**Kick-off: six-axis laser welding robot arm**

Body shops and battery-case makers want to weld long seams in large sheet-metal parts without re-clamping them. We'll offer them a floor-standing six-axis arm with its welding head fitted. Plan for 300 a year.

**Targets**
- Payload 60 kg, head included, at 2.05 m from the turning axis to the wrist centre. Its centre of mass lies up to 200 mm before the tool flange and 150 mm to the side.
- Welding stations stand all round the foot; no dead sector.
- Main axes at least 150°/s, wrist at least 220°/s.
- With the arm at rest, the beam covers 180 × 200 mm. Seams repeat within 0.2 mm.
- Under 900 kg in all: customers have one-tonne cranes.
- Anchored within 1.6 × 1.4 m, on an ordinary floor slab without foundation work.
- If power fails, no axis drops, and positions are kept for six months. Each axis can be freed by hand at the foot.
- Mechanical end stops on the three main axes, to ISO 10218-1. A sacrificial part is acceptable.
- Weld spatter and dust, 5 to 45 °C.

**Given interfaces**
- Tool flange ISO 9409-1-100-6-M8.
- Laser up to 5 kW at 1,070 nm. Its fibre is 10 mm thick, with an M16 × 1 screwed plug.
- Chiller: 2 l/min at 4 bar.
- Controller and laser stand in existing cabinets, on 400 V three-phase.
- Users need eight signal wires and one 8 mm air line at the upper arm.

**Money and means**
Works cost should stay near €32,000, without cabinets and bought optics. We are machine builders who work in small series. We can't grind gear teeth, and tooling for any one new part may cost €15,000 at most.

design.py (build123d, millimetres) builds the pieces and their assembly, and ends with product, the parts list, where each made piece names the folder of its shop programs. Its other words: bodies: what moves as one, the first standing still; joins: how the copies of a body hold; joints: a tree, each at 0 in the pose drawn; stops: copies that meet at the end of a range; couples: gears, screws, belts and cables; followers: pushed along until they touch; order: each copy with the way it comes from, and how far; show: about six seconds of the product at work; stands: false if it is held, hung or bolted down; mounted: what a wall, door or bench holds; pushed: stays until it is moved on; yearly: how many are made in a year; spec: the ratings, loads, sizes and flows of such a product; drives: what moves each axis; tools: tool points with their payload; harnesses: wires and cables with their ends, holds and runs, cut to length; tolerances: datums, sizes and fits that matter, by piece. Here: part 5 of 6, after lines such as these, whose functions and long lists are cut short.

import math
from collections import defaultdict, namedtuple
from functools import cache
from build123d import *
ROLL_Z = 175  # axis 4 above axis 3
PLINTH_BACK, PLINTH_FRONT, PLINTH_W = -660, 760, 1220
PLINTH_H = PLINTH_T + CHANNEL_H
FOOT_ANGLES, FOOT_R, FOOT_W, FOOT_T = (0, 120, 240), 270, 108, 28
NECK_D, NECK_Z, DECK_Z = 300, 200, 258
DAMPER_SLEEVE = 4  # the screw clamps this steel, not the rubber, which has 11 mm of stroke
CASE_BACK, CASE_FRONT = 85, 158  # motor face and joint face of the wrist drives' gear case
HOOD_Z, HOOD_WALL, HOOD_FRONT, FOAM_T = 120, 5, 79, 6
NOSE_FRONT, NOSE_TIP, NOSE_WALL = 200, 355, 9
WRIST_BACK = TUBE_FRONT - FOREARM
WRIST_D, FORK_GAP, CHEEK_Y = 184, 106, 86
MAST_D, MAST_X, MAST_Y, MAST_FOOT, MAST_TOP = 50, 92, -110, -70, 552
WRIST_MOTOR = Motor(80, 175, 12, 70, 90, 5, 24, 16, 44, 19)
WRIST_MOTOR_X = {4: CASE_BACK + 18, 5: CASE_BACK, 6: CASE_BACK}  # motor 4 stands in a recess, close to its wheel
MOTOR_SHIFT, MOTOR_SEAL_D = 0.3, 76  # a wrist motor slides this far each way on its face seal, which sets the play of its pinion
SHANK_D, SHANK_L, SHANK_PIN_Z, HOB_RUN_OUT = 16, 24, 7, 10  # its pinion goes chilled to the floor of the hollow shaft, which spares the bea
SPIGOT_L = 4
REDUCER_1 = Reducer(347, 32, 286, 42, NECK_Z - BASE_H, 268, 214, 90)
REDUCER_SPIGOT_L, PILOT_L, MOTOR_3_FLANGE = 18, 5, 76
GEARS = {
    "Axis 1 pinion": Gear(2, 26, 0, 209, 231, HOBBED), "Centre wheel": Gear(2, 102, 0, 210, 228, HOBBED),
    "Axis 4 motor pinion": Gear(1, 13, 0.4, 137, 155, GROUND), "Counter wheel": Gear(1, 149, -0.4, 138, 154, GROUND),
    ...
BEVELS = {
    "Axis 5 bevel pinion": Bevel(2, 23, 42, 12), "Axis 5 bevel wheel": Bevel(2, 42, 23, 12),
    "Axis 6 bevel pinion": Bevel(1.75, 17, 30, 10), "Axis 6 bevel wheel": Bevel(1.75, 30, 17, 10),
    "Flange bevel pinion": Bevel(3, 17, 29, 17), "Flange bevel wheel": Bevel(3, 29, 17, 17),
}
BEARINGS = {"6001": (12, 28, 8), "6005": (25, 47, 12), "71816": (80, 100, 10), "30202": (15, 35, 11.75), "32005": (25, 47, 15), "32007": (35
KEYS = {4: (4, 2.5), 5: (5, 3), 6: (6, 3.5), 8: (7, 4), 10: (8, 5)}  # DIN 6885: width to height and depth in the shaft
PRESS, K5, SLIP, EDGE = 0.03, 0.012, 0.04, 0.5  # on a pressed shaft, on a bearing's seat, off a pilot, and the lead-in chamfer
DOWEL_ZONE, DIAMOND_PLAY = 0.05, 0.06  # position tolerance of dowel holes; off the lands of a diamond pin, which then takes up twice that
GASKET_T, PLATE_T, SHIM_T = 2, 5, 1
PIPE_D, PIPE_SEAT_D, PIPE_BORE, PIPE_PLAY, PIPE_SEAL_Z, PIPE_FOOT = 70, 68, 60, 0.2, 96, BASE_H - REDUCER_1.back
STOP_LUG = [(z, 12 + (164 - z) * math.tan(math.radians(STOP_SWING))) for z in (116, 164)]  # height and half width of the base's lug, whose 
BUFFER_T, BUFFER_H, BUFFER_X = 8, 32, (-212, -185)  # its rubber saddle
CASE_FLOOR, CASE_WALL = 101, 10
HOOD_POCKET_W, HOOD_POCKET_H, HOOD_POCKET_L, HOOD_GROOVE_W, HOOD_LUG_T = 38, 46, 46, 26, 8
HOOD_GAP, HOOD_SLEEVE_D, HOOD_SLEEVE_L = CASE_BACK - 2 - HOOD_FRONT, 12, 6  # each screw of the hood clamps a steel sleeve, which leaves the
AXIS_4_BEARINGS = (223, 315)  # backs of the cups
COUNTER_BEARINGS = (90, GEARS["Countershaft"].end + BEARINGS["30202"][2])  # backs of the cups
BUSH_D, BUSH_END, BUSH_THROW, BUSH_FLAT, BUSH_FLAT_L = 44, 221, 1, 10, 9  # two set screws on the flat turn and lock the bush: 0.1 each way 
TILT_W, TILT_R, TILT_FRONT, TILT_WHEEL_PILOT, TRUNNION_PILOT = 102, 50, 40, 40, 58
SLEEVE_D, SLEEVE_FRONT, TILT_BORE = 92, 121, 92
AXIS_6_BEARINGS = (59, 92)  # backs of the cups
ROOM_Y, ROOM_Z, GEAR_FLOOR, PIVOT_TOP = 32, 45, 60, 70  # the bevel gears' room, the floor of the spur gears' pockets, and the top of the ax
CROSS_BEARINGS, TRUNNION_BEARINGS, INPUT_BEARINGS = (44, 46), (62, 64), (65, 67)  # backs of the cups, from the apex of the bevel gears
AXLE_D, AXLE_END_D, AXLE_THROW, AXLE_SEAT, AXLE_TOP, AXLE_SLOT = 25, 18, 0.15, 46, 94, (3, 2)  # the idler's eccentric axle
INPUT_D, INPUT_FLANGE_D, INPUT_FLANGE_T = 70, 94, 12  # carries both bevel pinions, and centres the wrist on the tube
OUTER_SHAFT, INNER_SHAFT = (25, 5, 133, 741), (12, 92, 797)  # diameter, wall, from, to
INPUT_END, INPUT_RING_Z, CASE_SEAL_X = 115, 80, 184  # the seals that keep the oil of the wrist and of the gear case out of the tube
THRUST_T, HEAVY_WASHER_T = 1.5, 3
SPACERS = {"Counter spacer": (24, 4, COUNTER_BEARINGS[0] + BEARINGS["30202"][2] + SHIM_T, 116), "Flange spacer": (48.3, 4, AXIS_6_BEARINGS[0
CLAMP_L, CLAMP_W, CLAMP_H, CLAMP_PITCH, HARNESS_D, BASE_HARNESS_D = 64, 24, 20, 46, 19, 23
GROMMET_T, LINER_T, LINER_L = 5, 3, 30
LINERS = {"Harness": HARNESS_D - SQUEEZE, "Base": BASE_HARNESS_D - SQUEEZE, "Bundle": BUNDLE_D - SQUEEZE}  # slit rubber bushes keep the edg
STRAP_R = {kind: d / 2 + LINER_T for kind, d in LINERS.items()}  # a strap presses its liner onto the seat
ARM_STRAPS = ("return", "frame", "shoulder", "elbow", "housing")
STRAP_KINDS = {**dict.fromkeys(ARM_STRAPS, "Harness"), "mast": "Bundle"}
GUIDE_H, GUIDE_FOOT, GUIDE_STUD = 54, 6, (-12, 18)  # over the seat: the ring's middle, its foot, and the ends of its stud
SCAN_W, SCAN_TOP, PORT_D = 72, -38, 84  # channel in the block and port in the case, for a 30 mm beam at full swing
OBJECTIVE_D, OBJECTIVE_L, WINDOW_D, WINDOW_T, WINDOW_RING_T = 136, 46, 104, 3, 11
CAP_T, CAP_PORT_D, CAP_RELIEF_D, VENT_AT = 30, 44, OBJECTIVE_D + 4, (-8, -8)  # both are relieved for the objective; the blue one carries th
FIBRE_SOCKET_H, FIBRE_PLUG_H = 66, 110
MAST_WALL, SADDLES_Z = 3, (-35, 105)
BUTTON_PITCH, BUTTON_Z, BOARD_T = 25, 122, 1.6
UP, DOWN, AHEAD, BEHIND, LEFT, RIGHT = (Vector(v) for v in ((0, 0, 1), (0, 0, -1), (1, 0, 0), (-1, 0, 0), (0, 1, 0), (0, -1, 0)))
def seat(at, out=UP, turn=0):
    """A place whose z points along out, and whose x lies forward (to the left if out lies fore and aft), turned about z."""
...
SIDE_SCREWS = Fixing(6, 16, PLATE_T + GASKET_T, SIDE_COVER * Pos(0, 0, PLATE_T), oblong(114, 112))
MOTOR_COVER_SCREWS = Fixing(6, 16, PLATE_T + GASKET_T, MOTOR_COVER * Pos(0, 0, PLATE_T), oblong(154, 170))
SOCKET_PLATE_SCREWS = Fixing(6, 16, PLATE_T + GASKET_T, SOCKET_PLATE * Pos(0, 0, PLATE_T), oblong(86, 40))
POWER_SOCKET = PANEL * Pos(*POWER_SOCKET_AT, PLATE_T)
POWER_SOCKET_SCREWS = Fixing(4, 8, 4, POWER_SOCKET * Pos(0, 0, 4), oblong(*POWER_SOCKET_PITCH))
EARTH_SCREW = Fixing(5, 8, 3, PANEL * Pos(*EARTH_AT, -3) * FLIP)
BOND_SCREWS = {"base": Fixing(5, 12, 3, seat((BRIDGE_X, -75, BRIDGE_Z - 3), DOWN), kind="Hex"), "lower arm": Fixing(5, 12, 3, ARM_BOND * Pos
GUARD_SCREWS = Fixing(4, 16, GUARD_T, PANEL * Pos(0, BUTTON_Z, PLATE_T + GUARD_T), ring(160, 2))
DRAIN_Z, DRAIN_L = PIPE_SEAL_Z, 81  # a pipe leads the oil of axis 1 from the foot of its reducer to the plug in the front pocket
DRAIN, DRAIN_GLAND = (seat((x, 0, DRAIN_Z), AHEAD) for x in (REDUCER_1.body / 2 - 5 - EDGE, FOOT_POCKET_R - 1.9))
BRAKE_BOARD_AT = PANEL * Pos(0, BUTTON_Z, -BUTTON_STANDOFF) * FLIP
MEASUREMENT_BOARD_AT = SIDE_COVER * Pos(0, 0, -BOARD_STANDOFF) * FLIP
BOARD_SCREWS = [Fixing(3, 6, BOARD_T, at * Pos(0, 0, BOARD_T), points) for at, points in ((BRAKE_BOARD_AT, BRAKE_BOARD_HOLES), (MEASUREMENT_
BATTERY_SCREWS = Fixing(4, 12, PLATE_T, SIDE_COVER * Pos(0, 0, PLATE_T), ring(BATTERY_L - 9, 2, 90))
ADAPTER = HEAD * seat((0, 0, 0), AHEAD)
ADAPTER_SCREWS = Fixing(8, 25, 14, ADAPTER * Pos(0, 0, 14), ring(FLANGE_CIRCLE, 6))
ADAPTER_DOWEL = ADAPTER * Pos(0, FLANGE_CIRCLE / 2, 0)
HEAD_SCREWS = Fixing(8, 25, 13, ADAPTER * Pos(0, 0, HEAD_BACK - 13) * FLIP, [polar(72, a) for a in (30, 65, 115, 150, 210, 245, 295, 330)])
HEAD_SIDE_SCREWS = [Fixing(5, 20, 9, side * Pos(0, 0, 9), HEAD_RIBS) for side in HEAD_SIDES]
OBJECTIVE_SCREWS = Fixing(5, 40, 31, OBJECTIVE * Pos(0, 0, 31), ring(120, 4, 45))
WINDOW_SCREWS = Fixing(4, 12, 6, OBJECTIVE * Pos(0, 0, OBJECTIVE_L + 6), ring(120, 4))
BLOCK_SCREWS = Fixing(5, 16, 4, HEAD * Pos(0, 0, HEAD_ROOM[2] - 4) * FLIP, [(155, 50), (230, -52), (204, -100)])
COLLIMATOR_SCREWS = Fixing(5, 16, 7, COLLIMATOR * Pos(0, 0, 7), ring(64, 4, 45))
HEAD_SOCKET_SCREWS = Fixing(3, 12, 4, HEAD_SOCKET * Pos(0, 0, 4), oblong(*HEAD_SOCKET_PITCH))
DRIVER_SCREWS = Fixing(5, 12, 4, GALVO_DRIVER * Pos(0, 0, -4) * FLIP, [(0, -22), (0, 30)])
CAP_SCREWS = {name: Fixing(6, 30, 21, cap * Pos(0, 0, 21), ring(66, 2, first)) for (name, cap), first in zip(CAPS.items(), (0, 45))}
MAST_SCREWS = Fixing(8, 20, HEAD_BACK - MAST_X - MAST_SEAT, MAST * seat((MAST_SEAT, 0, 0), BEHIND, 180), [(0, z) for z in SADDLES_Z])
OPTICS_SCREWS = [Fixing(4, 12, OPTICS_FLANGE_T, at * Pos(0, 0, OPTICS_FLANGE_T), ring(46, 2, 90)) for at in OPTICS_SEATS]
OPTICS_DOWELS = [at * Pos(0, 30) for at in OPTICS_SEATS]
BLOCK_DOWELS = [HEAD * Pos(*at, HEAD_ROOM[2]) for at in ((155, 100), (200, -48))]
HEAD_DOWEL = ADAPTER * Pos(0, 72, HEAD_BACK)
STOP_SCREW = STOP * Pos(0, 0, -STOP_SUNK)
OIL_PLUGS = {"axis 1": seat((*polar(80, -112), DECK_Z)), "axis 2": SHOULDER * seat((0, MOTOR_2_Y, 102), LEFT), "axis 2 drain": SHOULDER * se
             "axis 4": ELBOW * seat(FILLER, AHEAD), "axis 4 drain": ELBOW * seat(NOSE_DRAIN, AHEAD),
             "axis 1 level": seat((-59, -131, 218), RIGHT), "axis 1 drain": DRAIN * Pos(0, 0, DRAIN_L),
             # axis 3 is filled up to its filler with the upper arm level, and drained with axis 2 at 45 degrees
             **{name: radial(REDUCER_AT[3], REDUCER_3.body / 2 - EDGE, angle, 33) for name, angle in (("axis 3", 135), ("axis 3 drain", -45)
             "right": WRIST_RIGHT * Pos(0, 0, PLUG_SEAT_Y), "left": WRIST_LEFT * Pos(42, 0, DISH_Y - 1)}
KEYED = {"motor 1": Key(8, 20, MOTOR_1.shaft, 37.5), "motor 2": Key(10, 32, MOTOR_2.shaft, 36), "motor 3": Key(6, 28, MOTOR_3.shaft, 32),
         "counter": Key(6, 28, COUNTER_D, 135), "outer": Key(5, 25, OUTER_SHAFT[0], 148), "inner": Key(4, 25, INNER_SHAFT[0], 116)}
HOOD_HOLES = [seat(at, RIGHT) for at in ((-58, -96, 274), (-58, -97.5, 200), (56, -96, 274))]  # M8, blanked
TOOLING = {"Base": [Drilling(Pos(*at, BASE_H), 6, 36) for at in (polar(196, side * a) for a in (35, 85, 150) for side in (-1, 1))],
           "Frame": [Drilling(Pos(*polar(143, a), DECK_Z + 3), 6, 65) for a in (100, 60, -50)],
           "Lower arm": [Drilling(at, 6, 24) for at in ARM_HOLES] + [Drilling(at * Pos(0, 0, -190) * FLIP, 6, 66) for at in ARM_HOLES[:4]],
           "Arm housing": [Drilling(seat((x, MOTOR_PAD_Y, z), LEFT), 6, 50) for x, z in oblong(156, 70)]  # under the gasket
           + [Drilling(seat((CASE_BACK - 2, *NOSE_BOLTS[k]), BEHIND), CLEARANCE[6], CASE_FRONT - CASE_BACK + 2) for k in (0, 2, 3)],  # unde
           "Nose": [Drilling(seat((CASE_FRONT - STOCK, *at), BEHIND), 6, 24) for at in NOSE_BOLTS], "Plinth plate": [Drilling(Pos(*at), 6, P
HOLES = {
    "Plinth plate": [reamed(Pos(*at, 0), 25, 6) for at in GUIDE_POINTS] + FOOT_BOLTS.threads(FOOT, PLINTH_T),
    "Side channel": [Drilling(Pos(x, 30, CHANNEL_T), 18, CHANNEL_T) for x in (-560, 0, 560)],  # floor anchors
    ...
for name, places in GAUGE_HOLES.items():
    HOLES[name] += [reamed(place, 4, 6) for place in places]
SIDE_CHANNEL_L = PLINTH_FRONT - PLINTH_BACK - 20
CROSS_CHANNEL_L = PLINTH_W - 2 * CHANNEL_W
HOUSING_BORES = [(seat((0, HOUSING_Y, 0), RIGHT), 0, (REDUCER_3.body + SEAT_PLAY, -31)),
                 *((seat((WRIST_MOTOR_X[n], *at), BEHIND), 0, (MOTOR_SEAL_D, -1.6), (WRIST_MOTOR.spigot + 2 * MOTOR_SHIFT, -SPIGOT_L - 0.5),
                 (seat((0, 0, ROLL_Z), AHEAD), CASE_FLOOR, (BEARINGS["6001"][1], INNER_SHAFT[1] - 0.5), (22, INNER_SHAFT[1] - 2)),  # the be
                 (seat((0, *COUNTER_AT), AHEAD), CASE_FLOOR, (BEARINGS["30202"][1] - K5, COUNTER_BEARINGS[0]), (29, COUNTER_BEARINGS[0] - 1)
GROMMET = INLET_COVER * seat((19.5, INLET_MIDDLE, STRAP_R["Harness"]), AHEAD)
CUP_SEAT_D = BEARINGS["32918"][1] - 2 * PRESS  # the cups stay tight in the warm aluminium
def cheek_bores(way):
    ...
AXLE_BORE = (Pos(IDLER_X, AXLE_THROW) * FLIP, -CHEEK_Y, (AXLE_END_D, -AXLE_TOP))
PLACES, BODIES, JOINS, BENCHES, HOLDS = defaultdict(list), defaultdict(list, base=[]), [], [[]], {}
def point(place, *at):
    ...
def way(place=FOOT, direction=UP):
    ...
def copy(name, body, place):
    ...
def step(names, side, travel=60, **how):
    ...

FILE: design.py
def fit(name, body, place, side=1, travel=60, pressed_in=None):
    """One copy, which comes along its own z (1 or -1) or from the side given."""
    (new,) = step([copy(name, body, place)], way(place, UP * side) if side in (1, -1) else side, travel)
    if pressed_in:
        JOINS.append([new, pressed_in, "press"])
    return new


def fit_all(name, body, places, side=1, travel=40, pressed_in=None):
    names = step([copy(name, body, place) for place in places], way(places[0], UP * side), travel)
    JOINS.extend([new, pressed_in, "press"] for new in names if pressed_in)
    return names


def screw(screws, body, travel=None, singly=False):
    for seats in [[at] for at in screws.seats] if singly else [screws.seats]:
        names = fit_all(f"{screws.kind} screw M{screws.size}x{screws.length}", body, seats, travel=travel or screws.length + 5)
    return names


def key(name, body, shaft_place, shaft):
    k = KEYED[name]
    return fit(f"Key {k.width}x{k.length}", body, shaft_place * key_place(k), travel=8, pressed_in=shaft)


def ball_bearing(size, place, inner, outer, shaft):
    """inner, outer: the bodies of its rings. It is pressed onto the shaft; the outer ring is returned."""
    rings = step([copy(f"Bearing {size} inner ring", inner, place), copy(f"Bearing {size} outer ring", outer, place)], way(place, DOWN), 45)
    JOINS.append([rings[0], shaft, "press"])
    return rings[1]


def taper_pair(size, place, backs, inner, outer, seat_, shaft, *between):
    """Two taper bearings back to back. between: (name, height) of what parts their cones; the shim is picked for the preload."""
    cups = place * Pos(0, 0, backs[0]) * FLIP, place * Pos(0, 0, backs[1])
    for cup in cups:
        fit(f"Bearing {size} outer ring", outer, cup, 1, 40, seat_)
    JOINS.append([fit(f"Bearing {size} inner ring", inner, cups[0], 1, 40), shaft, "press"])
    for name, z in between:
        fit(name, inner, place * Pos(0, 0, z), 1, 70)
    JOINS.append([fit(f"Bearing {size} inner ring", inner, cups[1], 1, 40), shaft, "press"])


def o_ring(spigot, cord, body, place):
    step([copy(f"O-ring {0.98 * (spigot - 1.6 * cord):.0f}x{cord:g}", body, place)], None, in_place="opened")


def aside():
    BENCHES.append([])


def bring(name, side, travel, **how):
    steps = BENCHES.pop()
    BENCHES[-1] += [{"group": name, "steps": steps}, {"put": ["@" + name], "from": side, "travel": travel, **how}]


def reducer(n, case_body, output_body):
    aside()
    at = REDUCER_AT[n]
    turn = Rot(0, 0, {1: 0, 2: 180, 3: 90}[n])
    step([copy(f"Reducer {n} case", case_body, at), copy(f"Reducer {n} output", output_body, at), copy(f"Reducer {n} input", "centre wheel" if n == 1 else f"rotor {n}", at * turn)], way(at))
    o_ring(REDUCERS[n].body, 3, case_body, at * Pos(0, 0, -REDUCER_SPIGOT_L / 2))
    if n == 1:
        o_ring(REDUCER_1.pilot, 2, output_body, Pos(0, 0, NECK_Z + PILOT_L / 2))


MOTOR_COPIES = {}


def motor(n, body, turn=0):
    """A motor with its O-ring and pinion, plugged into its seat and screwed down."""
    name, at, rotor = f"Motor {n}" if n < 4 else "Wrist motor", MOTOR_AT[n], f"rotor {n}"
    shaft = at * Rot(0, 0, turn)
    if n > 3:
        o_ring(MOTOR_SEAL_D, 2, body, at * Pos(0, 0, 0.8))
    aside()
    MOTOR_COPIES[n] = step([copy(f"{name} stator", body, at), copy(f"{name} rotor", rotor, shaft), copy(f"{name} brake", body, at), copy(f"{name} resolver", body, at)], way(at))[:2]
    if n < 4:
        o_ring(MOTORS[n].spigot, 1.5, body, at * Pos(0, 0, SPIGOT_L / 2))
        key(f"motor {n}", rotor, shaft, MOTOR_COPIES[n][1])
    if n == 1:
        fit("Axis 1 pinion", rotor, shaft * FLIP * Pos(0, 0, -DECK_Z), -1, pressed_in=MOTOR_COPIES[n][1])
    if n > 3:
        pinion = fit(f"Axis {n} motor pinion", rotor, shaft * Pos(0, 0, -WRIST_MOTOR_X[n]), pressed_in=MOTOR_COPIES[n][1])
        JOINS.append([fit("Pin 4x24", rotor, shaft * seat((-WRIST_MOTOR.shaft / 2, 0, SHANK_PIN_Z), AHEAD), travel=30, pressed_in=pinion), MOTOR_COPIES[n][1], "press"])
    bring(f"motor {n}", way(at, DOWN), 290 if n == 3 else 90)
    screw(MOTOR_SCREWS[n], body)


def lined(name, kind, place, height):
    """The liner round a harness, that high over its seat."""
    middle = place * Pos(0, 0, height)
    HOLDS[name] = {"by": fit(f"{kind} liner", CLAMP_BODIES[name], middle * seat((0, -LINER_L / 2, 0), LEFT), way(place), 30), "at": point(middle), "along": way(place, LEFT)}


def strapped(name):
    fit(f"{STRAP_KINDS[name]} strap", CLAMP_BODIES[name], STRAPS[name], travel=40)
    screw(CLAMP_SCREWS[name], CLAMP_BODIES[name])


def dowels(size, body, piece, place, other, round_too=True, side=1, travel=40):
    """A diamond pin, relieved toward the round pin or pilot at the other place."""
    toward = (place.inverse() * other).position
    fit(f"Diamond pin {size}", body, place * Rot(0, 0, math.degrees(math.atan2(toward.Y, toward.X))), side, travel, piece)
    if round_too:
        fit(f"Pin {size}", body, other, side, travel, piece)


def sealed(names, place, spigot, z, travel=60):
    """A unit that closes a port of the scan head, with the O-ring on its spigot."""
    aside()
    step([copy(name, "flange", place) for name in names], way(place))
    o_ring(spigot, 2, "flange", place * Pos(0, 0, z))
    bring(names[0].lower(), way(place), travel)


def dampers(body):
    for (name, place), screws in zip(DAMPER_SEATS[body], DAMPER_SCREWS[body]):
        fit(name, body, place, travel=20)
        fit("Damper sleeve", body, place, travel=25)
        fit("Washer M6", body, place * Pos(0, 0, DAMPER_SLEEVE), travel=25)
        screw(screws, body)


def oil_plugs(body, *names):
    for name in names:
        fit("Oil plug", body, OIL_PLUGS[name], travel=15)


# ---------------------------------------------------------------- axis 1
fit("Base", "base", FOOT)
JOINS.append([fit("Stop buffer", "base", seat((BUFFER_X[0], 0, STOP_LUG[1][0]), AHEAD), way()), "Base-1", "glue"])
fit_all("Blanking screw", "base", [hole.place * Pos(0, 0, -4) for hole in TOOLING["Base"]], travel=15)
fit("Drain gland", "base", DRAIN_GLAND, travel=20)
reducer(1, "base", "frame")
bring("reducer 1", way(), 120)
screw(CASE_BOLTS[1], "base")
fit("Drain pipe", "base", DRAIN, travel=90)
oil_plugs("base", "axis 1 drain")
fit("Centre wheel", "centre wheel", FOOT)
screw(CENTRE_WHEEL_SCREWS, "centre wheel")
fit("Frame", "frame", FOOT)
screw(FRAME_BOLTS, "frame")
aside()
fit("Centre pipe", "frame", FOOT, pressed_in="Frame-1")  # it keeps the oil in
JOINS.append([fit("Pipe guide", "frame", FOOT, -1, 30), "Centre pipe-1", "snap"])
o_ring(PIPE_D + PIPE_PLAY, 3, "frame", Pos(0, 0, PIPE_SEAL_Z))
bring("centre pipe", way(FOOT, DOWN), 260)
step([copy("Stop pin", "stop pin", STOP)], None, path=[[0, 0, -4.5], [80 * v for v in way(STOP)]])  # it goes in under the pedestal's front
fit("Shoulder screw", "frame", STOP_SCREW)
dampers("frame")
motor(1, "frame", 90 - in_mesh("Centre wheel", "Axis 1 pinion", MOTOR_1_ANGLE))

# ---------------------------------------------------------------- axis 2
reducer(2, "frame", "lower arm")
bring("reducer 2", way(FOOT, RIGHT), 160)
screw(CASE_BOLTS[2], "frame")
motor(2, "frame")
oil_plugs("frame", "axis 1", "axis 1 level", "axis 2", "axis 2 drain")
fit("Lower arm", "lower arm", SHOULDER, way(FOOT, RIGHT))
screw(SHOULDER_BOLTS, "lower arm")
screw(SHOULDER_INNER_BOLTS, "lower arm", 210)
dampers("lower arm")

# ---------------------------------------------------------------- axis 3, and the gear case of axes 4 to 6
aside()
fit("Arm housing", "arm housing", ELBOW)
reducer(3, "arm housing", "lower arm")
bring("reducer 3", way(FOOT, RIGHT), 120)
screw(CASE_BOLTS[3], "arm housing")
motor(3, "arm housing")
COUNTER_CUPS = COUNTER * Pos(0, 0, COUNTER_BEARINGS[0]), COUNTER * Pos(0, 0, COUNTER_BEARINGS[1]) * FLIP
fit("Bearing 30202 outer ring", "arm housing", COUNTER_CUPS[0], 1, 80, "Arm housing-1")
dowels("8x24", "arm housing", "Arm housing-1", *(at * Pos(0, 0, -12) for at in NOSE_DOWELS))

COUNTER_TURN = in_mesh("Axis 4 wheel", "Countershaft", COUNTER_ANGLE)
PINION = WRIST_LEFT * Rot(0, 0, PINION_TURN := bevel_turn("Flange", TOOL_AXIS, WRIST_LEFT))
IDLER_TURNS = {5: in_mesh("Tilt wheel", "Idler", 180), 6: in_mesh("Axis 6 wheel", "Idler", 180, PINION_TURN)}
CROSS = {n: CARTRIDGES[n] * Rot(0, 0, in_mesh("Idler", "Cross shaft", 180, turn)) for n, turn in IDLER_TURNS.items()}
SHAFT_TURNS = {n: -bevel_turn(f"Axis {n}", CROSS[n], APEX) for n in CHEEKS}
OUTER, INNER = (ROLL * Rot(0, 0, turn) for turn in SHAFT_TURNS.values())

# ---------------------------------------------------------------- wrist
aside()
fit("Wrist housing", "tube", WRIST)
for n, side in CHEEKS.items():
    body, shaft = f"cross shaft {n}", f"Cross shaft-{n - 4}"
    (wheel,) = step([copy(f"Axis {n} bevel wheel", body, CROSS[n])], None, path=[[(18 if n == 5 else 0.5) * v for v in way(side, DOWN)], [130 * v for v in way(WRIST, BEHIND)]])
    JOINS.append([wheel, shaft, "press"])
    aside()
    taper_pair("32005", CARTRIDGES[n], CROSS_BEARINGS, body, "tube", fit("Cross cartridge", "tube", CARTRIDGES[n]), shaft, ("Shim 25x35x2", CROSS_BEARINGS[0]))
    fit("Cross shaft", body, CROSS[n])
    bring(body, way(side), 80)
    screw(CROSS_SCREWS[n], body)
    fit("Shaft seal 80x95x6", "tube", side * Pos(0, 0, FORK_GAP / 2), 1, 40, "Wrist housing-1")
aside()
taper_pair("32008", TOOL_AXIS, AXIS_6_BEARINGS, "flange", "tilt housing", fit("Bearing sleeve", "tilt housing", TOOL_AXIS), "Tool flange-1", ("Flange spacer", 0), ("Shim 40x50x1", AXIS_6_BEARINGS[1] - SHIM_T))
fit("Shaft seal 50x68x8", "tilt housing", TOOL_AXIS * Pos(0, 0, SLEEVE_FRONT - EDGE) * FLIP, -1, 20, "Bearing sleeve-1")
fit("Tool flange", "flange", TOOL_AXIS, 1, 120)
fit("Flange bevel wheel", "flange", TOOL_AXIS, -1, 40, "Tool flange-1")
fit("Clamp disc", "flange", TOOL_AXIS, -1, 20)
screw(FLANGE_END_SCREW, "flange")
fit("Sleeve shim", "tilt housing", TOOL_AXIS * Pos(0, 0, TILT_FRONT), -1)  # lapped to set the play of the flange's bevel gears
fit("Tilt housing", "tilt housing", WRIST, way(WRIST, BEHIND))
screw(SLEEVE_SCREWS, "tilt housing", singly=True)
bring("tilt housing", way(WRIST, AHEAD), 160)
# The bearings of axis 5 are pressed onto hub and trunnion on the bench; their outer rings slide into the cheeks with retaining compound, which keeps them from creeping in the aluminium
aside()
JOINS.append([ball_bearing("71816", WRIST_RIGHT * Pos(0, 0, GEAR_FLOOR), "tilt housing", "tube", fit("Tilt hub", "tilt housing", WRIST_RIGHT)), "Wrist housing-1", "glue"])
bring("tilt hub", way(WRIST_RIGHT), 60)
fit("Tilt wheel", "tilt housing", WRIST_RIGHT)

fit("Dowel 10x50", "tilt housing", WRIST_RIGHT * Pos(*TILT_WHEEL_DOWEL, TILT_W / 2 - 15), pressed_in="Tilt housing-1")
screw(TILT_WHEEL_SCREWS, "tilt housing", 60)
aside()
taper_pair("32005", WRIST_LEFT, TRUNNION_BEARINGS, "flange pinion", "tilt housing", fit("Trunnion", "tilt housing", WRIST_LEFT), "Flange bevel pinion-1", ("Shim 25x35x2", TRUNNION_BEARINGS[0]))
fit("Shim 25x35x1", "flange pinion", WRIST_LEFT * Pos(0, 0, TRUNNION_BEARINGS[0] - BEARINGS["32005"][2] - SHIM_T), -1)  # picked by gauge, before pressing, for the mounting distance marked on the pinion
fit("Flange bevel pinion", "flange pinion", PINION, -1)
fit("Shim 80x86x1", "tilt housing", WRIST_LEFT * Pos(0, 0, PIVOT_TOP), -1)  # picked to preload the two bearings of axis 5 against each other
JOINS.append([ball_bearing("71816", WRIST_LEFT * Pos(0, 0, GEAR_FLOOR), "tilt housing", "tube", "Trunnion-1"), "Wrist housing-1", "glue"])
bring("trunnion", way(WRIST_LEFT), 70)
screw(TRUNNION_SCREWS, "tilt housing", 50)
fit("Axis 6 wheel", "flange pinion", PINION, pressed_in="Flange bevel pinion-1")
fit("End washer", "flange pinion", PINION_END_SCREW.seats[0] * Pos(0, 0, -3))
screw(PINION_END_SCREW, "flange pinion")
dowels("8x24", "tube", "Wrist housing-1", WRIST_DOWEL * FLIP * Pos(0, 0, -12), APEX, round_too=False)
fit("Wrist seal", "tube", WRIST * seat((WRIST_BACK + 0.4 * WRIST_CORD, 0, 0), BEHIND), travel=20)

# ---------------------------------------------------------------- nose and tube
REAR_CUP, FRONT_CUP = ROLL * Pos(0, 0, AXIS_4_BEARINGS[0]) * FLIP, ROLL * Pos(0, 0, AXIS_4_BEARINGS[1])
aside()
fit("Nose", "arm housing", ELBOW)
for place in (REAR_CUP, FRONT_CUP):
    fit("Bearing 32918 outer ring", "arm housing", place, 1, 80, "Nose-1")
front_cone = fit("Bearing 32918 inner ring", "tube", FRONT_CUP)
fit("Shaft seal 100x125x12", "arm housing", ROLL * Pos(0, 0, NOSE_TIP - 1) * FLIP, -1, 30, "Nose-1")
fit("Eccentric bush", "arm housing", COUNTER * Pos(*BUSH_CENTRE), -1)
fit("Bearing 30202 outer ring", "arm housing", COUNTER_CUPS[1], 1, 60, "Eccentric bush-1")
# The front cone lies behind the axis 4 wheel, where no press reaches: its journal is ground g5 and slides in with retaining compound
JOINS.append([fit("Bearing 30202 inner ring", "countershaft", COUNTER_CUPS[1]), "Countershaft-1", "glue"])
fit_all("Set screw", "arm housing", [at * Pos(0, 0, BUSH_SCREW_L) for at in BUSH_SCREWS], travel=25)
fit("Tubular shaft", "tube", ROLL, 1, 110, front_cone)
rear_cone = fit("Bearing 32918 inner ring", "tube", REAR_CUP, 1, 80)
fit("Shim 90x110x1", "tube", REAR_CUP * Pos(0, 0, BEARINGS["32918"][2]))  # picked to set the preload
fit("Axis 4 wheel", "tube", ROLL, -1, 130, rear_cone)
screw(TUBE_SCREWS, "tube", 130)
fit("Shaft seal 25x40x7", "tube", ROLL * Pos(0, 0, CASE_SEAL_X) * FLIP, 1, 40, "Axis 4 wheel-1")
ball_bearing("6005", ROLL * Pos(0, 0, GEARS["Axis 4 wheel"].start), "outer shaft", "tube", "Outer drive shaft-1")
aside()
place = COUNTER * Rot(0, 0, COUNTER_TURN)
key("counter", "countershaft", place, fit("Countershaft", "countershaft", place))
fit("Counter wheel", "countershaft", place, -1, 80, "Countershaft-1")
fit("Counter spacer", "countershaft", place, -1)
fit("Shim 15x21x1", "countershaft", COUNTER_CUPS[0] * Pos(0, 0, BEARINGS["30202"][2]), -1)  # picked to set the preload
fit("Bearing 30202 inner ring", "countershaft", COUNTER_CUPS[0], -1, 30, "Countershaft-1")
bring("countershaft", way(ROLL, DOWN), 60)
# Both drive shafts are located at their bevel pinions, and float at the rear
aside()
taper_pair("32007", APEX, INPUT_BEARINGS, "outer shaft", "tube", fit("Input cartridge", "tube", APEX), "Axis 5 bevel pinion-1", ("Shim 35x45x2", INPUT_BEARINGS[0]))
fit("Shim 35x45x1", "outer shaft", APEX * Pos(0, 0, INPUT_BEARINGS[0] - BEARINGS["32007"][2] - SHIM_T), -1)  # picked by gauge, before pressing, for the mounting distance marked on the pinion
fit("Axis 5 bevel pinion", "outer shaft", APEX * Rot(0, 0, -SHAFT_TURNS[5]), -1, 70)
fit("Shaft nut", "outer shaft", APEX * Pos(0, 0, INPUT_BEARINGS[1] + BEARINGS["32007"][2]), 1, 30)
for z, side in ((31, -1), (58, 1)):
    fit("Needle bearing 12x18x12", "outer shaft", APEX * Pos(0, 0, z), side, 50, "Axis 5 bevel pinion-1")
fit("Shaft seal 12x18x3", "outer shaft", APEX * Pos(0, 0, 74) * FLIP, -1, 50, "Axis 5 bevel pinion-1")
fit("Shaft seal 25x62x8", "tube", APEX * Pos(0, 0, INPUT_END - EDGE) * FLIP, -1, 20, "Input cartridge-1")
o_ring(INPUT_D, 1.5, "tube", APEX * Pos(0, 0, INPUT_RING_Z))
fit("Outer drive shaft", "outer shaft", OUTER, -1, 50, "Axis 5 bevel pinion-1")
fit("Thrust washer 12x24", "outer shaft", APEX * Pos(0, 0, 29), -1)  # picked by gauge, before pressing, for the mounting distance marked on the pinion
aside()
fit("Inner drive shaft", "inner shaft", INNER)
fit("Axis 6 bevel pinion", "inner shaft", APEX * Rot(0, 0, -SHAFT_TURNS[6]), -1, 20, "Inner drive shaft-1")
bring("inner shaft", way(ROLL), 720)
bring("drive shafts", way(ROLL), 680)
screw(INPUT_SCREWS, "tube")
key("outer", "outer shaft", OUTER, "Outer drive shaft-1")
fit("Thrust washer 12x24", "outer shaft", ROLL * Pos(0, 0, OUTER_SHAFT[2] - THRUST_T), -1)
key("inner", "inner shaft", INNER, "Inner drive shaft-1")
fit("Outer shaft wheel", "outer shaft", OUTER, -1, 80, "Outer drive shaft-1")
fit("Inner shaft wheel", "inner shaft", INNER, -1, 50, "Inner drive shaft-1")  # against a 0.05 feeler
ball_bearing("6001", ROLL * Pos(0, 0, CASE_FLOOR - 8), "inner shaft", "arm housing", "Inner drive shaft-1")  # pressed home against the wheel's hub
bring("nose and tube", way(ROLL, DOWN), 90)
screw(WRIST_SCREWS, "tube", 50, singly=True)
# Each idler is set to its wheel, then the cross shaft to the idler; last, two shims under the cartridge set its bevel wheel, which leaves the spur meshes as they are
for k, (name, (n, side)) in enumerate(zip(("Right wrist cover", "Left wrist cover"), CHEEKS.items())):
    fit("Idler axle", "tube", AXLES[n] * Pos(0, AXLE_THROW))
    fit("Thrust washer 25x42", "tube", AXLES[n] * Pos(0, 0, GEAR_FLOOR))
    fit("Needle cage 25x33x24", f"idler {n}", AXLES[n] * Pos(0, 0, GEARS["Idler"].start))
    fit("Idler", f"idler {n}", AXLES[n] * Rot(0, 0, IDLER_TURNS[n]))
    fit("Thrust washer 25x42", "tube", AXLES[n] * Pos(0, 0, CHEEK_Y - SHIM_T))
    screw(AXLE_SCREWS[n], "tube")
    for at in CARTRIDGE_SCREWS[n].on(FOOT, -CARTRIDGE_SCREWS[n].grip):
        step([copy("Slotted shim", "tube", at)], None, path=[[25 * v for v in way(at, AHEAD)], [40 * v for v in way(at)]])
    fit_all("Heavy washer M6", "tube", [at * Pos(0, 0, -HEAVY_WASHER_T) for at in CARTRIDGE_SCREWS[n].seats])
    screw(CARTRIDGE_SCREWS[n], "tube", 50)
    dowels("5x16", "tube", "Wrist housing-1", side * Pos(*COVER_DOWEL, CHEEK_Y - 10), AXLES[n], round_too=False)
    fit(name, "tube", side, travel=30)
    screw(COVER_SCREWS[k], "tube")
    screw(COVER_RING_SCREWS[k], "tube", 40)
oil_plugs("tube", "right", "left")
bring("forearm", way(ROLL), 90)
screw(NOSE_SCREWS, "arm housing", 70, singly=True)
# The eccentric bush is set first; each motor is then slid toward its wheel until 0.04 of play is left at the tightest place, and screwed down
motor(5, "arm housing", in_mesh("Outer shaft wheel", "Axis 5 motor pinion", MOTOR_ANGLES[5], SHAFT_TURNS[5]))
motor(6, "arm housing", in_mesh("Inner shaft wheel", "Axis 6 motor pinion", MOTOR_ANGLES[6], SHAFT_TURNS[6]))
motor(4, "arm housing", in_mesh("Counter wheel", "Axis 4 motor pinion", MOTOR_ANGLES[4], COUNTER_TURN))
oil_plugs("arm housing", "axis 3", "axis 3 drain", "axis 4", "axis 4 drain")
bring("upper arm", way(FOOT, LEFT), 40)
screw(ELBOW_BOLTS, "lower arm")
screw(ELBOW_INNER_BOLTS, "lower arm", 140)

# ---------------------------------------------------------------- harness clamps, boards and covers
CLAMP_BODIES = {"base": "base", "frame": "frame", "riser": "frame", "return": "frame", "shoulder": "lower arm", "elbow": "lower arm", "housing": "arm housing", "mast": "flange"}
JOINS.append([fit("Grommet", "arm housing", GROMMET, way(FOOT, AHEAD)), "Arm housing-1", "glue"])  # by its foot, so that the cover comes off alone
fit("Pipe bush", "frame", FOOT, travel=40, pressed_in="Centre pipe-1")
fit("Pipe cap", "frame", Pos(0, 0, DECK_Z - GROMMET_T), travel=20, pressed_in="Frame-1")
fit("Riser bracket", "frame", RISER, -1, 30)
screw(RISER_SCREWS, "frame")
BOND_COPIES = {}
for body, screws in BOND_SCREWS.items():
    fit("Earth washer", body, screws.seats[0] * FLIP, -1, 20)
    (BOND_COPIES[body],) = screw(screws, body)
for name, place in CLAMPS.items():
    fit("Base clamp", CLAMP_BODIES[name], place, travel=30)
    lined(name, "Base", place, CLAMP_H)
for name in ARM_STRAPS:
    lined(name, "Harness", STRAPS[name], STRAP_R["Harness"])
for name, place in CLAMPS.items():
    fit("Base clamp", CLAMP_BODIES[name], place * Pos(0, 0, 2 * CLAMP_H) * FLIP, -1, 30)
    screw(CLAMP_SCREWS[name], CLAMP_BODIES[name])
for name in ARM_STRAPS:
    strapped(name)
fit("Inlet cover", "arm housing", INLET_COVER, travel=45)
screw(INLET_SCREWS, "arm housing", 55)
aside()
fit("Socket plate", "arm housing", SOCKET_PLATE)
arm_user_socket, arm_air_port = fit("User socket", "arm housing", ARM_SOCKETS[0]), fit("Air port", "arm housing", ARM_SOCKETS[1])
fit_all("Lock nut M16", "arm housing", [SOCKET_PLATE * Pos(*at) for at in ARM_SOCKETS_AT], -1)
fit("Socket gasket", "arm housing", SOCKET_PLATE * Pos(0, 0, -GASKET_T), -1)
bring("socket plate", way(SOCKET_PLATE), 50)
screw(SOCKET_PLATE_SCREWS, "arm housing")
fit("Motor cover gasket", "arm housing", MOTOR_COVER * Pos(0, 0, -GASKET_T))
fit("Motor cover", "arm housing", MOTOR_COVER)
screw(MOTOR_COVER_SCREWS, "arm housing")
JOINS.append([fit("Hood gasket", "arm housing", ELBOW * Pos(0, 0, HOOD_Z), travel=220), "Arm housing-1", "glue"])
JOINS.append([fit("Hood seal", "arm housing", ELBOW * seat((CASE_BACK - 2 - FOAM_T, 0, 0), AHEAD), way(), 220), "Arm housing-1", "glue"])
for screws in HOOD_FIXINGS:
    fit_all("Hood sleeve", "arm housing", screws.on(FOOT, -screws.grip), travel=12)
step([copy("Hood", "arm housing", ELBOW)], None, path=[[0, 0, 3], [280 * v for v in way(FOOT, BEHIND)]])
fit_all("Blanking screw", "arm housing", [ELBOW * at for at in HOOD_HOLES], travel=12)
# The deck's screws are run down lightly; the front ones then draw the hood onto their sleeves, and all are tightened to 7 N m
for screws, sides in HOOD_FIXINGS.items():
    for place, out in zip(screws.seats, sides):
        step([copy("Cap screw M6x25", "arm housing", place)], None, path=[[(screws.length + 1) * v for v in way(place)], [HOOD_POCKET_L * v for v in way(FOOT, out)]])
aside()
fit("Connector plate", "base", PANEL)
power_socket = fit("Power socket", "base", POWER_SOCKET * Rot(0, 0, 180))
screw(POWER_SOCKET_SCREWS, "base")
PANEL_COPIES = {}
for name, thread, points in (("Signal socket", 20, [SIGNAL_SOCKET_AT]), ("User socket", 16, [USER_SOCKET_AT]), ("Air port", 16, [AIR_AT]), ("Brake button", 12, BUTTONS_AT)):
    PANEL_COPIES[name] = fit_all(name, "base", [PANEL * Pos(*at, PLATE_T) for at in points])
    fit_all(f"Lock nut M{thread}", "base", [PANEL * Pos(*at) for at in points], -1)
fit("Button guard", "base", PANEL * Pos(0, 0, PLATE_T))
screw(GUARD_SCREWS, "base")
fit("Earth washer", "base", EARTH_SCREW.seats[0] * FLIP, -1)
(earth_screw,) = screw(EARTH_SCREW, "base")


def board(name, place, screws, standoff):
    fit_all(f"Standoff M3x{standoff}", "base", [at * Pos(0, 0, -BOARD_T - standoff) for at in screws.seats])
    fit(name, "base", place)
    screw(screws, "base")


board("Brake release board", BRAKE_BOARD_AT, BOARD_SCREWS[0], BUTTON_STANDOFF)
JOINS += [[button, "Brake release board-1", "solder"] for button in PANEL_COPIES["Brake button"]]
fit("Connector gasket", "base", PANEL * Pos(0, 0, -GASKET_T), -1)
bring("connector plate", way(PANEL), 60)
screw(PANEL_SCREWS, "base")
aside()
fit("Board cover", "base", SIDE_COVER)
fit("Battery", "base", BATTERY)
screw(BATTERY_SCREWS, "base")
board("Measurement board", MEASUREMENT_BOARD_AT, BOARD_SCREWS[1], BOARD_STANDOFF)
fit("Board cover gasket", "base", SIDE_COVER * Pos(0, 0, -GASKET_T), -1)
bring("board cover", way(SIDE_COVER), 60)
screw(SIDE_SCREWS, "base")

# ---------------------------------------------------------------- plinth: MAG fillet welds
aside()
fit("Plinth plate", "base", FOOT)
MIDDLE = (PLINTH_BACK + PLINTH_FRONT) / 2
for turn in (0, 180):
    JOINS.append([fit("Side channel", "base", Pos(MIDDLE, 0, -PLINTH_H) * Rot(0, 0, turn) * Pos(0, CROSS_CHANNEL_L / 2), -1), "Plinth plate-1", "weld"])
for x, turn in ((MIDDLE + SIDE_CHANNEL_L / 2, 90), (FOOT_R, -90), (-170, 90), (MIDDLE - SIDE_CHANNEL_L / 2, -90)):
    beam = fit("Cross channel", "base", Pos(x, 0, -PLINTH_H) * Rot(0, 0, turn), -1, 120)
    JOINS += [[beam, other, "weld"] for other in ("Plinth plate-1", "Side channel-1", "Side channel-2")]
fit_all("Guide sleeve", "base", [Pos(*at) for at in GUIDE_POINTS])
bring("plinth", way(FOOT, DOWN), 40)
fit_all("Washer M16", "base", [Pos(*at, FOOT_T - 1) for at in FOOT_POINTS], travel=110)
screw(FOOT_BOLTS, "base", 70, singly=True)

# ---------------------------------------------------------------- scan head
fit("Pin 8x20", "flange", ADAPTER_DOWEL * Pos(0, 0, -8), pressed_in="Tool flange-1")
fit("Head adapter", "flange", ADAPTER)
screw(ADAPTER_SCREWS, "flange", 140)
aside()
fit("Head case", "flange", HEAD)
aside()
fit("Mirror block", "flange", HEAD)
for place, pilot in zip(OPTICS_DOWELS, OPTICS_SEATS):
    dowels("3x10", "flange", "Mirror block-1", place * Pos(0, 0, -5), pilot, round_too=False, travel=20)
GALVO_COPIES = [step([copy("Galvanometer", "flange", place), copy(f"Galvanometer mirror {name}", f"mirror {name}", place)], way(place, DOWN), 70) for name, place in zip("XY", GALVOS)]
fit("Fold mirror", "flange", FOLD_MIRROR)
for screws in OPTICS_SCREWS:
    screw(screws, "flange", 70)
elbows = [fit("Water elbow", "flange", place) for place in WATER_ELBOWS]
bring("mirror block", way(HEAD, LEFT), 260)
dowels("5x16", "flange", "Head case-1", *[place * Pos(0, 0, -10) for place in BLOCK_DOWELS], side=-1, travel=30)
screw(BLOCK_SCREWS, "flange", 30)
water_ports = fit_all("Water port", "flange", WATER_PORTS)
fit("Pin 8x20", "flange", HEAD_DOWEL * Pos(0, 0, -12), -1, 30, "Head case-1")
fit("Galvanometer driver", "flange", GALVO_DRIVER, way(HEAD, RIGHT), 120)
screw(DRIVER_SCREWS, "flange", 30)
sealed(["Collimator"], COLLIMATOR, 48, -5, 170)
screw(COLLIMATOR_SCREWS, "flange")
head_socket = fit("Head socket", "flange", HEAD_SOCKET)
screw(HEAD_SOCKET_SCREWS, "flange")
sealed(["Objective", "Objective lens"], OBJECTIVE, PORT_D, -4)
screw(OBJECTIVE_SCREWS, "flange", 60)
fit("Protective window", "flange", OBJECTIVE * Pos(0, 0, OBJECTIVE_L))
o_ring(WINDOW_D, 2, "flange", OBJECTIVE * Pos(0, 0, OBJECTIVE_L + WINDOW_T + 0.8))
fit("Window ring", "flange", OBJECTIVE * Pos(0, 0, OBJECTIVE_L))
screw(WINDOW_SCREWS, "flange", 25)
for name, place in CAPS.items():
    sealed([name], place, CAP_PORT_D, -5.5, 80)
    screw(CAP_SCREWS[name], "flange", 40)
fit("Vent plug", "flange", VENT, travel=20)
for place, screws in zip(HEAD_SIDES, HEAD_SIDE_SCREWS):
    fit("Head gasket", "flange", place * Pos(0, 0, -GASKET_T))
    fit("Head side cover", "flange", place)
    screw(screws, "flange", 45)
for z in SADDLES_Z:
    fit("Mast saddle", "flange", MAST * Pos(0, 0, z), way(HEAD, BEHIND))
fit("Mast", "flange", MAST, way(HEAD, BEHIND))
screw(MAST_SCREWS, "flange")

fit("Tube plug", "flange", MAST * Pos(0, 0, MAST_FOOT), -1, 20, "Mast-1")
fit("Mast cap", "flange", MAST * Pos(0, 0, MAST_END))
fit("Pin 6x50", "flange", MAST * seat((-MAST_D / 2, 0, MAST_END - 14), AHEAD), pressed_in="Mast cap-1")
bring("scan head", way(HEAD, AHEAD), 60)
screw(HEAD_SCREWS, "flange", singly=True)
for body, place in GUIDES.items():
    fit("Stud", body, GUIDE_STUDS[body], travel=20)
    fit("Nut M8", body, place, travel=25)
    fit("Guide ring", body, place * seat((0, 0, GUIDE_H), RIGHT), way(place), 20)
lined("mast", "Bundle", STRAPS["mast"], STRAP_R["Bundle"])
strapped("mast")
head_plug = fit("Head plug", "flange", HEAD_PLUG, travel=30)
fibre_plug = fit("Fibre plug", "flange", FIBRE_PLUG, travel=50)


def copies(name, piece):
    return [place * piece for place in PLACES[name]]


# ================================================================ the pieces: made, then bought
ORANGE, IRON, CAST_ALUMINIUM, ALUMINIUM, GEAR_STEEL, STEEL = "#ee6414 paint", "ductile iron", "aluminium A356", "aluminium 6061-T6", "case-hardening steel 16MnCr5", "mild steel S235"
MADE = [
    (STEEL, "black paint", "Plinth plate", "Side channel", "Cross channel", "Connector plate"), ("steel DC01", "black paint", "Harness strap"), ("steel DC01", "zinc steel", "Bundle strap"),
    (STEEL, ORANGE, "Board cover", "Riser bracket"), ("stainless steel 304", "stainless steel", "Sleeve shim"), ("alloy steel 42CrMo4", "zinc steel", "Stop pin"),
    (IRON, ORANGE, "Base", "Frame", "Lower arm", "Tubular shaft", "Tilt housing", "Bearing sleeve"),
    (CAST_ALUMINIUM, ORANGE, "Arm housing", "Hood", "Nose", "Inlet cover", "Wrist housing", "Right wrist cover", "Left wrist cover"), (CAST_ALUMINIUM, "#4a5261 paint", "Head side cover"),
    (ALUMINIUM, ORANGE, "Motor cover", "Socket plate", "Base clamp"),
    (ALUMINIUM, "aluminium", "Centre pipe", "Head adapter", "Head case", "Mirror block", "Mast", "Mast saddle", "Mast cap"),
    (ALUMINIUM, "black paint", "Guide ring", "Button guard"), (ALUMINIUM, "#2c5cc0 paint", "Window ring"), (ALUMINIUM, "#77796c paint", "Service cap"), (ALUMINIUM, "#1b2b55 paint", "Blue service cap"),
    (GEAR_STEEL, "steel", *GEARS), ("alloy steel 42CrMo4", "steel", "Tool flange", "Trunnion", "Tilt hub", "Outer drive shaft"), ("bearing steel 100Cr6", "steel", "Idler axle"),
    ("hardened shaft steel", "steel", "Inner drive shaft"), ("steel C45", "steel", "Guide sleeve", "Clamp disc", "Eccentric bush", "Input cartridge", "Cross cartridge", *SPACERS),
    ("rubber NBR", "black rubber", "Damper", "Connector gasket", "Board cover gasket", "Motor cover gasket", "Grommet", "Shoulder damper", "Elbow damper", "Stop buffer", "Pipe cap", "Head gasket", "Socket gasket"),
    ("acetal (POM)", "black plastic", "Pipe guide", "Pipe bush"), ("foam", "black rubber", "Hood gasket", "Hood seal"),
    ("FR4", "green", "Brake release board", "Measurement board"),
]
PIECES = {name: {"folder": name.lower().replace(" ", "_"), "material": material, "finish": finish} for material, finish, *names in MADE for name in names}


def thread(male, d, pitch, start, end):
    return {"male": male, "d": d, "pitch": pitch, "from": [0, 0, start], "to": [0, 0, end]}


def buy(name, sold_as, material, finish, grams, *threads):
    PIECES[name] = {"bought": sold_as, "material": material, "finish": finish, "grams": grams, **({"threads": list(threads)} if threads else {})}


for name, rating, grams in (("Motor 1", "4 kW, 14 N m, 34 N m peak, 4500 rpm, 400 V 10 A, with 24 V 20 N m brake", (12500, 4300, 2400, 130)),
                            ("Motor 2", "4.4 kW, 28 N m, 70 N m peak, 4500 rpm, 400 V 18 A, with 24 V 36 N m brake", (14500, 6500, 3300, 90)),
                            ("Motor 3", "2.5 kW, 11 N m, 27 N m peak, 4500 rpm, 400 V 7 A, with 24 V 16 N m brake", (7300, 3000, 1500, 140)),
                            ("Wrist motor", "1 kW, 3.2 N m, 9 N m peak, 4500 rpm, 400 V 3 A, with 24 V 4 N m brake", (2600, 1200, 450, 150))):
    for part, finish, mass in zip(("stator", "rotor", "brake", "resolver"), (ORANGE if name[-1] in "12" else "black paint", "steel", "blackened steel", "copper"), grams):
        buy(f"{name} {part}", f"AC servo motor {rating} and resolver", "steel", finish, mass)
for n, sold_as, grams in ((1, "hollow cycloidal reducer of RV-200C size, 34.86:1, 1960 N m, with main bearings for 8820 N m tilt", (11000, 42000, 2000)),
                          (2, "cycloidal reducer of RV-500N size, 144:1, 4900 N m, with main bearings for 11000 N m tilt", (18000, 38000, 1000)),
                          (3, "cycloidal reducer of RV-160 size, oil-filled, with motor flange, 145:1, 1600 N m, with main bearings for 4000 N m tilt", (8500, 15000, 500))):
    for part, finish, mass in zip(("case", "output", "input"), ("black paint" if n == 2 else ORANGE, ORANGE, "steel"), grams):
        buy(f"Reducer {n} {part}", sold_as, "steel", finish, mass)
# A gear works cuts and grinds the bevel gears to these sizes, in matched pairs: a hob can't make them
for name, grams in zip(BEVELS, (330, 400, 25, 150, 310, 450)):
    buy(name, f"straight bevel gear, module {BEVELS[name].module:g}, {BEVELS[name].teeth} teeth, case-hardened and ground", GEAR_STEEL, "steel", grams)
PIECES["Axis 5 bevel pinion"]["threads"] = [thread(True, 35, 1.5, 104, 85)]
for size, kind, grams in (("71816", "angular contact ball bearing", (60, 90)), ("30202", "taper roller bearing", (34, 16)), ("32005", "taper roller bearing", (75, 40)),
                          ("32007", "taper roller bearing", (150, 75)), ("32008", "taper roller bearing", (180, 95)), ("32918", "taper roller bearing", (540, 290))):
    for part, mass in zip(("inner", "outer"), grams):
        buy(f"Bearing {size} {part} ring", "{} {}, {} x {} x {}".format(kind, size, *BEARINGS[size]), "bearing steel 100Cr6", "ground steel", mass)
for name in PLACES:
    kind, _, size = name.rpartition(" ")
    if kind in ("Cap screw", "Hex screw", "Button screw", "Pin", "Washer"):
        PIECES[name] = {"bought": {"Cap screw": "ISO4762 ", "Hex screw": "ISO4017 ", "Button screw": "ISO7380 ", "Pin": "ISO2338 ", "Washer": "ISO7089 "}[kind] + size}
    elif name.startswith("Bearing 600"):
        PIECES[name] = {"bought": "BEARING " + name.split()[1]}
    elif kind in ("O-ring", "Shaft seal"):
        PIECES[name] = {"bought": f"{'rotary shaft seal' if kind == 'Shaft seal' else 'O-ring seal'} {size.replace('x', ' x ')}, nbr", "material": "rubber NBR", "finish": "black rubber"}
    elif kind == "Shim":
        PIECES[name] = {"bought": f"shim ring {size.replace('x', ' x ')}, from a set in steps of 0.01", "material": "steel", "finish": "steel"}
    elif kind == "Key":
        width, length = map(int, size.split("x"))
        PIECES[name] = {"bought": f"parallel key DIN6885 A {width} x {KEYS[width][0]} x {length}, steel C45", "material": "steel C45", "finish": "steel"}
for d, length, grams in ((3, 10, 0.5), (5, 16, 2), (8, 24, 8)):
    buy(f"Diamond pin {d}x{length}", f"diamond dowel pin {d} x {length}, hardened and ground", "bearing steel 100Cr6", "ground steel", grams)
buy("Dowel 10x50", "hardened dowel pin ISO8734 10 x 50", "bearing steel 100Cr6", "ground steel", 30)
buy("Needle bearing 12x18x12", "drawn cup needle bearing HK1212, 12 x 18 x 12", "bearing steel 100Cr6", "steel", 9)
buy("Needle cage 25x33x24", "needle roller bearing cage K25x33x24", "bearing steel 100Cr6", "steel", 39)
buy("Thrust washer 25x42", "hardened thrust washer AS2542, 25 x 42 x 1", "bearing steel 100Cr6", "steel", 7)
buy("Thrust washer 12x24", "bronze thrust washer 12 x 24 x 1.5, from a set in steps of 0.02", "bronze", "bronze", 4)
buy("Slotted shim", "slotted shim 13 x 18 x 1 for M6, from a set in steps of 0.01", "stainless steel 304", "stainless steel", 1.3)
buy("Shaft nut", "shaft lock nut KM7, M35x1.5", "steel", "steel", 60, thread(False, 35, 1.5, 0, 8))
buy("Shoulder screw", "shoulder screw ISO7379 20 x 40, M16", "steel", "blackened steel", 200, thread(True, 16, 2, 0, -22))
buy("Oil plug", "screw plug M12x1.5 with captive FKM seal, hexagon socket 6", "steel", "zinc steel", 11, thread(True, 12, 1.5, 0, -8))
buy("Damper sleeve", "spacer sleeve 6.4 x 10 x 4", "steel", "zinc steel", 1.5)
buy("Hood sleeve", f"spacer sleeve 6.4 x {HOOD_SLEEVE_D} x {HOOD_SLEEVE_L}", "steel", "zinc steel", 3.8)
buy("Drain gland", "threaded membrane gland M20x1.5 for 8 to 13 mm", "PA6", "black plastic", 6, thread(True, 20, 1.5, 0, -8))
buy("Drain pipe", "hexagon extension nipple M10x1 to M12x1.5 with sealing ring, bore 6", "steel", "blackened steel", 65, thread(True, 10, 1, 0, -6.5), thread(False, 12, 1.5, DRAIN_L, DRAIN_L - 10))
for name, d in LINERS.items():
    buy(f"{name} liner", f"slit rubber cable bush {d} x {d + 2 * LINER_T} x {LINER_L}", "rubber NBR", "black rubber", 8)
buy("Wrist seal", "O-ring seal 100 x 2, nbr", "rubber NBR", "black rubber", 1.5)
PIECES["Blanking screw"] = {"bought": "ISO4026 M8x8"}
buy("Tube plug", "ribbed end plug for 50 x 3 tube", "HDPE", "black plastic", 12)
buy("End washer", "shaft end washer 5.3 x 30 x 3", "steel", "zinc steel", 16)
buy("Heavy washer M6", "hardened washer DIN6340 6.4 x 17 x 3", "steel", "blackened steel", 4.5)
buy("Earth washer", "earthing contact washer 5.3 x 14 x 3", "brass", "brass", 3)
for name in ("Oil plug", "Blanking screw", *(f"Cap screw M{size}" for size in ("5x18", "5x25", "8x30", "8x35", "10x30", "10x35", "12x30", "12x40"))):
    PIECES[name]["finish"] = ORANGE  # the arm gets its top coat when it is assembled
for name in ("Cap screw M10x40", "Button screw M6x12"):
    PIECES[name]["finish"] = "blackened steel"
PIECES["Set screw"] = {"bought": f"ISO4026 M6x{BUSH_SCREW_L}"}
for d, pitch in ((12, 0.75), (16, 1.5), (20, 1.5)):
    buy(f"Lock nut M{d}", f"hex lock nut M{d}x{pitch}", "brass", "nickel", d / 8, thread(False, d, pitch, 0, -3))
for length in (BOARD_STANDOFF, BUTTON_STANDOFF):
    buy(f"Standoff M3x{length}", f"hexagon standoff M3 x {length}, male and female", "brass", "nickel", length / 5, thread(True, 3, 0.5, 0, -PLATE_T), thread(False, 3, 0.5, length, length - 7))
buy("Power socket", "heavy-duty socket 24B in bulkhead housing with gasket, six modules, 500 V, 8 contacts for 40 A and 24 for 16 A", "aluminium", "#9aa0a8 paint", 380)
for name, grams in (("Head socket", 120), ("Head plug", 150)):
    buy(name, "heavy-duty connector set 10A: bulkhead housing with gasket and locking lever, high hood with M20 gland, 10 contacts, 250 V 16 A", "aluminium", "#9aa0a8 paint", grams)
buy("Fibre plug", "screw-locked plug of the laser fibre, M16x1", "stainless steel 304", "stainless steel", 190, thread(True, 16, 1, 0, -10))
buy("Vent plug", "membrane vent plug M12x1.5", "PA6", "black plastic", 4, thread(True, 12, 1.5, 0, -8))
buy("Stud", "stud DIN976 M8x30, class 8.8", "steel", "zinc steel", 9, thread(True, 8, 1.25, 0, GUIDE_STUD[0] - GUIDE_STUD[1]))
PIECES["Nut M8"] = {"bought": "ISO4035 M8"}
buy("Water port", "bulkhead push-in fitting M16x1.5 with sealing ring, for 8 mm hose", "brass", "nickel", 25, thread(True, 16, 1.5, 0, -12))
buy("Water elbow", "swivel push-in elbow M10x1 with sealing ring, for 8 mm hose", "brass", "nickel", 22, thread(True, 10, 1, 0, -7))
buy("Signal socket", "M23 panel socket, 12 pins, 160 V 7 A", "brass", "nickel", 55, thread(True, 20, 1.5, 0, -12))
buy("User socket", "M12 bulkhead feed-through, plugged on both sides, 8 pins, 30 V 2 A", "brass", "nickel", 26, thread(True, 16, 1.5, 0, -12))
buy("Air port", "bulkhead push-in fitting M16x1.5 for 8 mm hose", "brass", "brass", 25, thread(True, 16, 1.5, 0, -12))
buy("Brake button", "panel push button 12 mm, momentary, 24 V 2 A, board pins", "stainless steel 304", "stainless steel", 8, thread(True, 12, 0.75, 0, -14))
buy("Battery", "lithium primary battery pack 3.6 V 7.8 Ah, with protection fuse, diodes and two M4 inserts", "plastic", "black plastic", 70)
buy("Objective", "f-theta objective, 560 mm focal length, fused silica, 1070 nm", "aluminium", "aluminium", 1100)
buy("Objective lens", PIECES["Objective"]["bought"], "glass", "clear", 230)
buy("Protective window", "protective glass 104 x 3, fused silica", "glass", "clear", 56)
buy("Collimator", "water-cooled fibre collimator with focus unit and fibre socket, 6 kW", "aluminium", "aluminium", 1400, thread(False, 16, 1, FIBRE_SOCKET_H, FIBRE_SOCKET_H - 12))
buy("Galvanometer", "galvanometer scanner motor with position encoder and mirror for a 30 mm beam, 24 V 3 A", "steel", "black paint", 430)
for name, grams in zip("XY", (75, 85)):
    buy(f"Galvanometer mirror {name}", PIECES["Galvanometer"]["bought"], "steel", "chrome", grams)
buy("Fold mirror", "45 degree laser mirror in a 36 mm cell", "aluminium", "chrome", 110)
buy("Galvanometer driver", "three-axis galvanometer and focus servo driver module, 24 V 6 A", "aluminium", "black paint", 380)
for name, holes in HOLES.items():
    if taps := [{"male": False, "d": h.tap[0], "pitch": h.tap[1], "from": list(h.place.position), "to": list((h.place * Pos(0, 0, -h.tap[2])).position)} for h in holes if h.tap]:
        PIECES[name]["threads"] = taps


def held_close(place, d):
    return {"at": list((place * Pos(0, 0, -3)).position), "d": d, "size": "H7", "position": DOWEL_ZONE}


# dowels carry the gears' centre distances across the joint faces
TOLERANCES = {name: {"general": "ISO 2768-mK", "features": [held_close(h.place, h.d) for h in HOLES[name] if h.ream]}
              for name in ("Arm housing", "Nose", "Tubular shaft", "Wrist housing", "Right wrist cover", "Left wrist cover")}
for name, side in zip(("Right wrist cover", "Left wrist cover"), (RIGHT, LEFT)):
    TOLERANCES["Wrist housing"]["features"] += [held_close(place * Pos(0, 0, top), first[0]) for place, top, first, *_ in cheek_bores(side)]
    TOLERANCES[name]["features"].append(held_close(AXLE_BORE[0] * Pos(0, 0, -CHEEK_Y), AXLE_END_D))
TOLERANCES["Nose"]["features"] += [{**held_close(seat((x, 0, ROLL_Z), way_), CUP_SEAT_D), "size": "H6", "position": DOWEL_ZONE / 2} for x, way_ in zip(AXIS_4_BEARINGS, (AHEAD, BEHIND))]
TOLERANCES["Nose"]["features"].append(held_close(seat((BUSH_END - BUSH_FLAT_L - 6, *BUSH_AT), BEHIND), BUSH_D))
TOLERANCES["Arm housing"]["features"] += [held_close(place * Pos(0, 0, top), first[0]) for place, top, first, _ in HOUSING_BORES[4:]]
TOLERANCES["Arm housing"]["features"] += [{**held_close(place, spigot[0]), "size": "H9", "position": 4 * DOWEL_ZONE} for place, _, _, spigot, _ in HOUSING_BORES[1:4]]


# ================================================================ joints and gearing
def hinge(name, on, moves, place, z, *limits, **more):
    return {"name": name, "type": "hinge", "on": on, "moves": moves, "at": point(place, 0, 0, z), "axis": way(place), **({"range": list(limits)} if limits else {}), **more}


def geared(follows, drive, gear, mate, sense=-1):
    between = [next(new for new in BODIES[body] if new.rpartition("-")[0] == name) for name, body in ((gear, follows), (mate, MOVED.get(drive, drive)))]
    return {"follows": follows, "drive": drive, "ratio": sense * ratio(mate, gear), "between": between}


def unit(follows, drive, turns, fast, slow):
    return {"follows": follows, "drive": drive, "ratio": turns, "between": [f"{fast}-1", f"{slow}-1"], "unit": True}


def bevel_pair(follows, drive, name, sense):
    return geared(follows, drive, f"{name} bevel pinion", f"{name} bevel wheel", sense)


ACROSS = seat((0, 0, 0), LEFT)
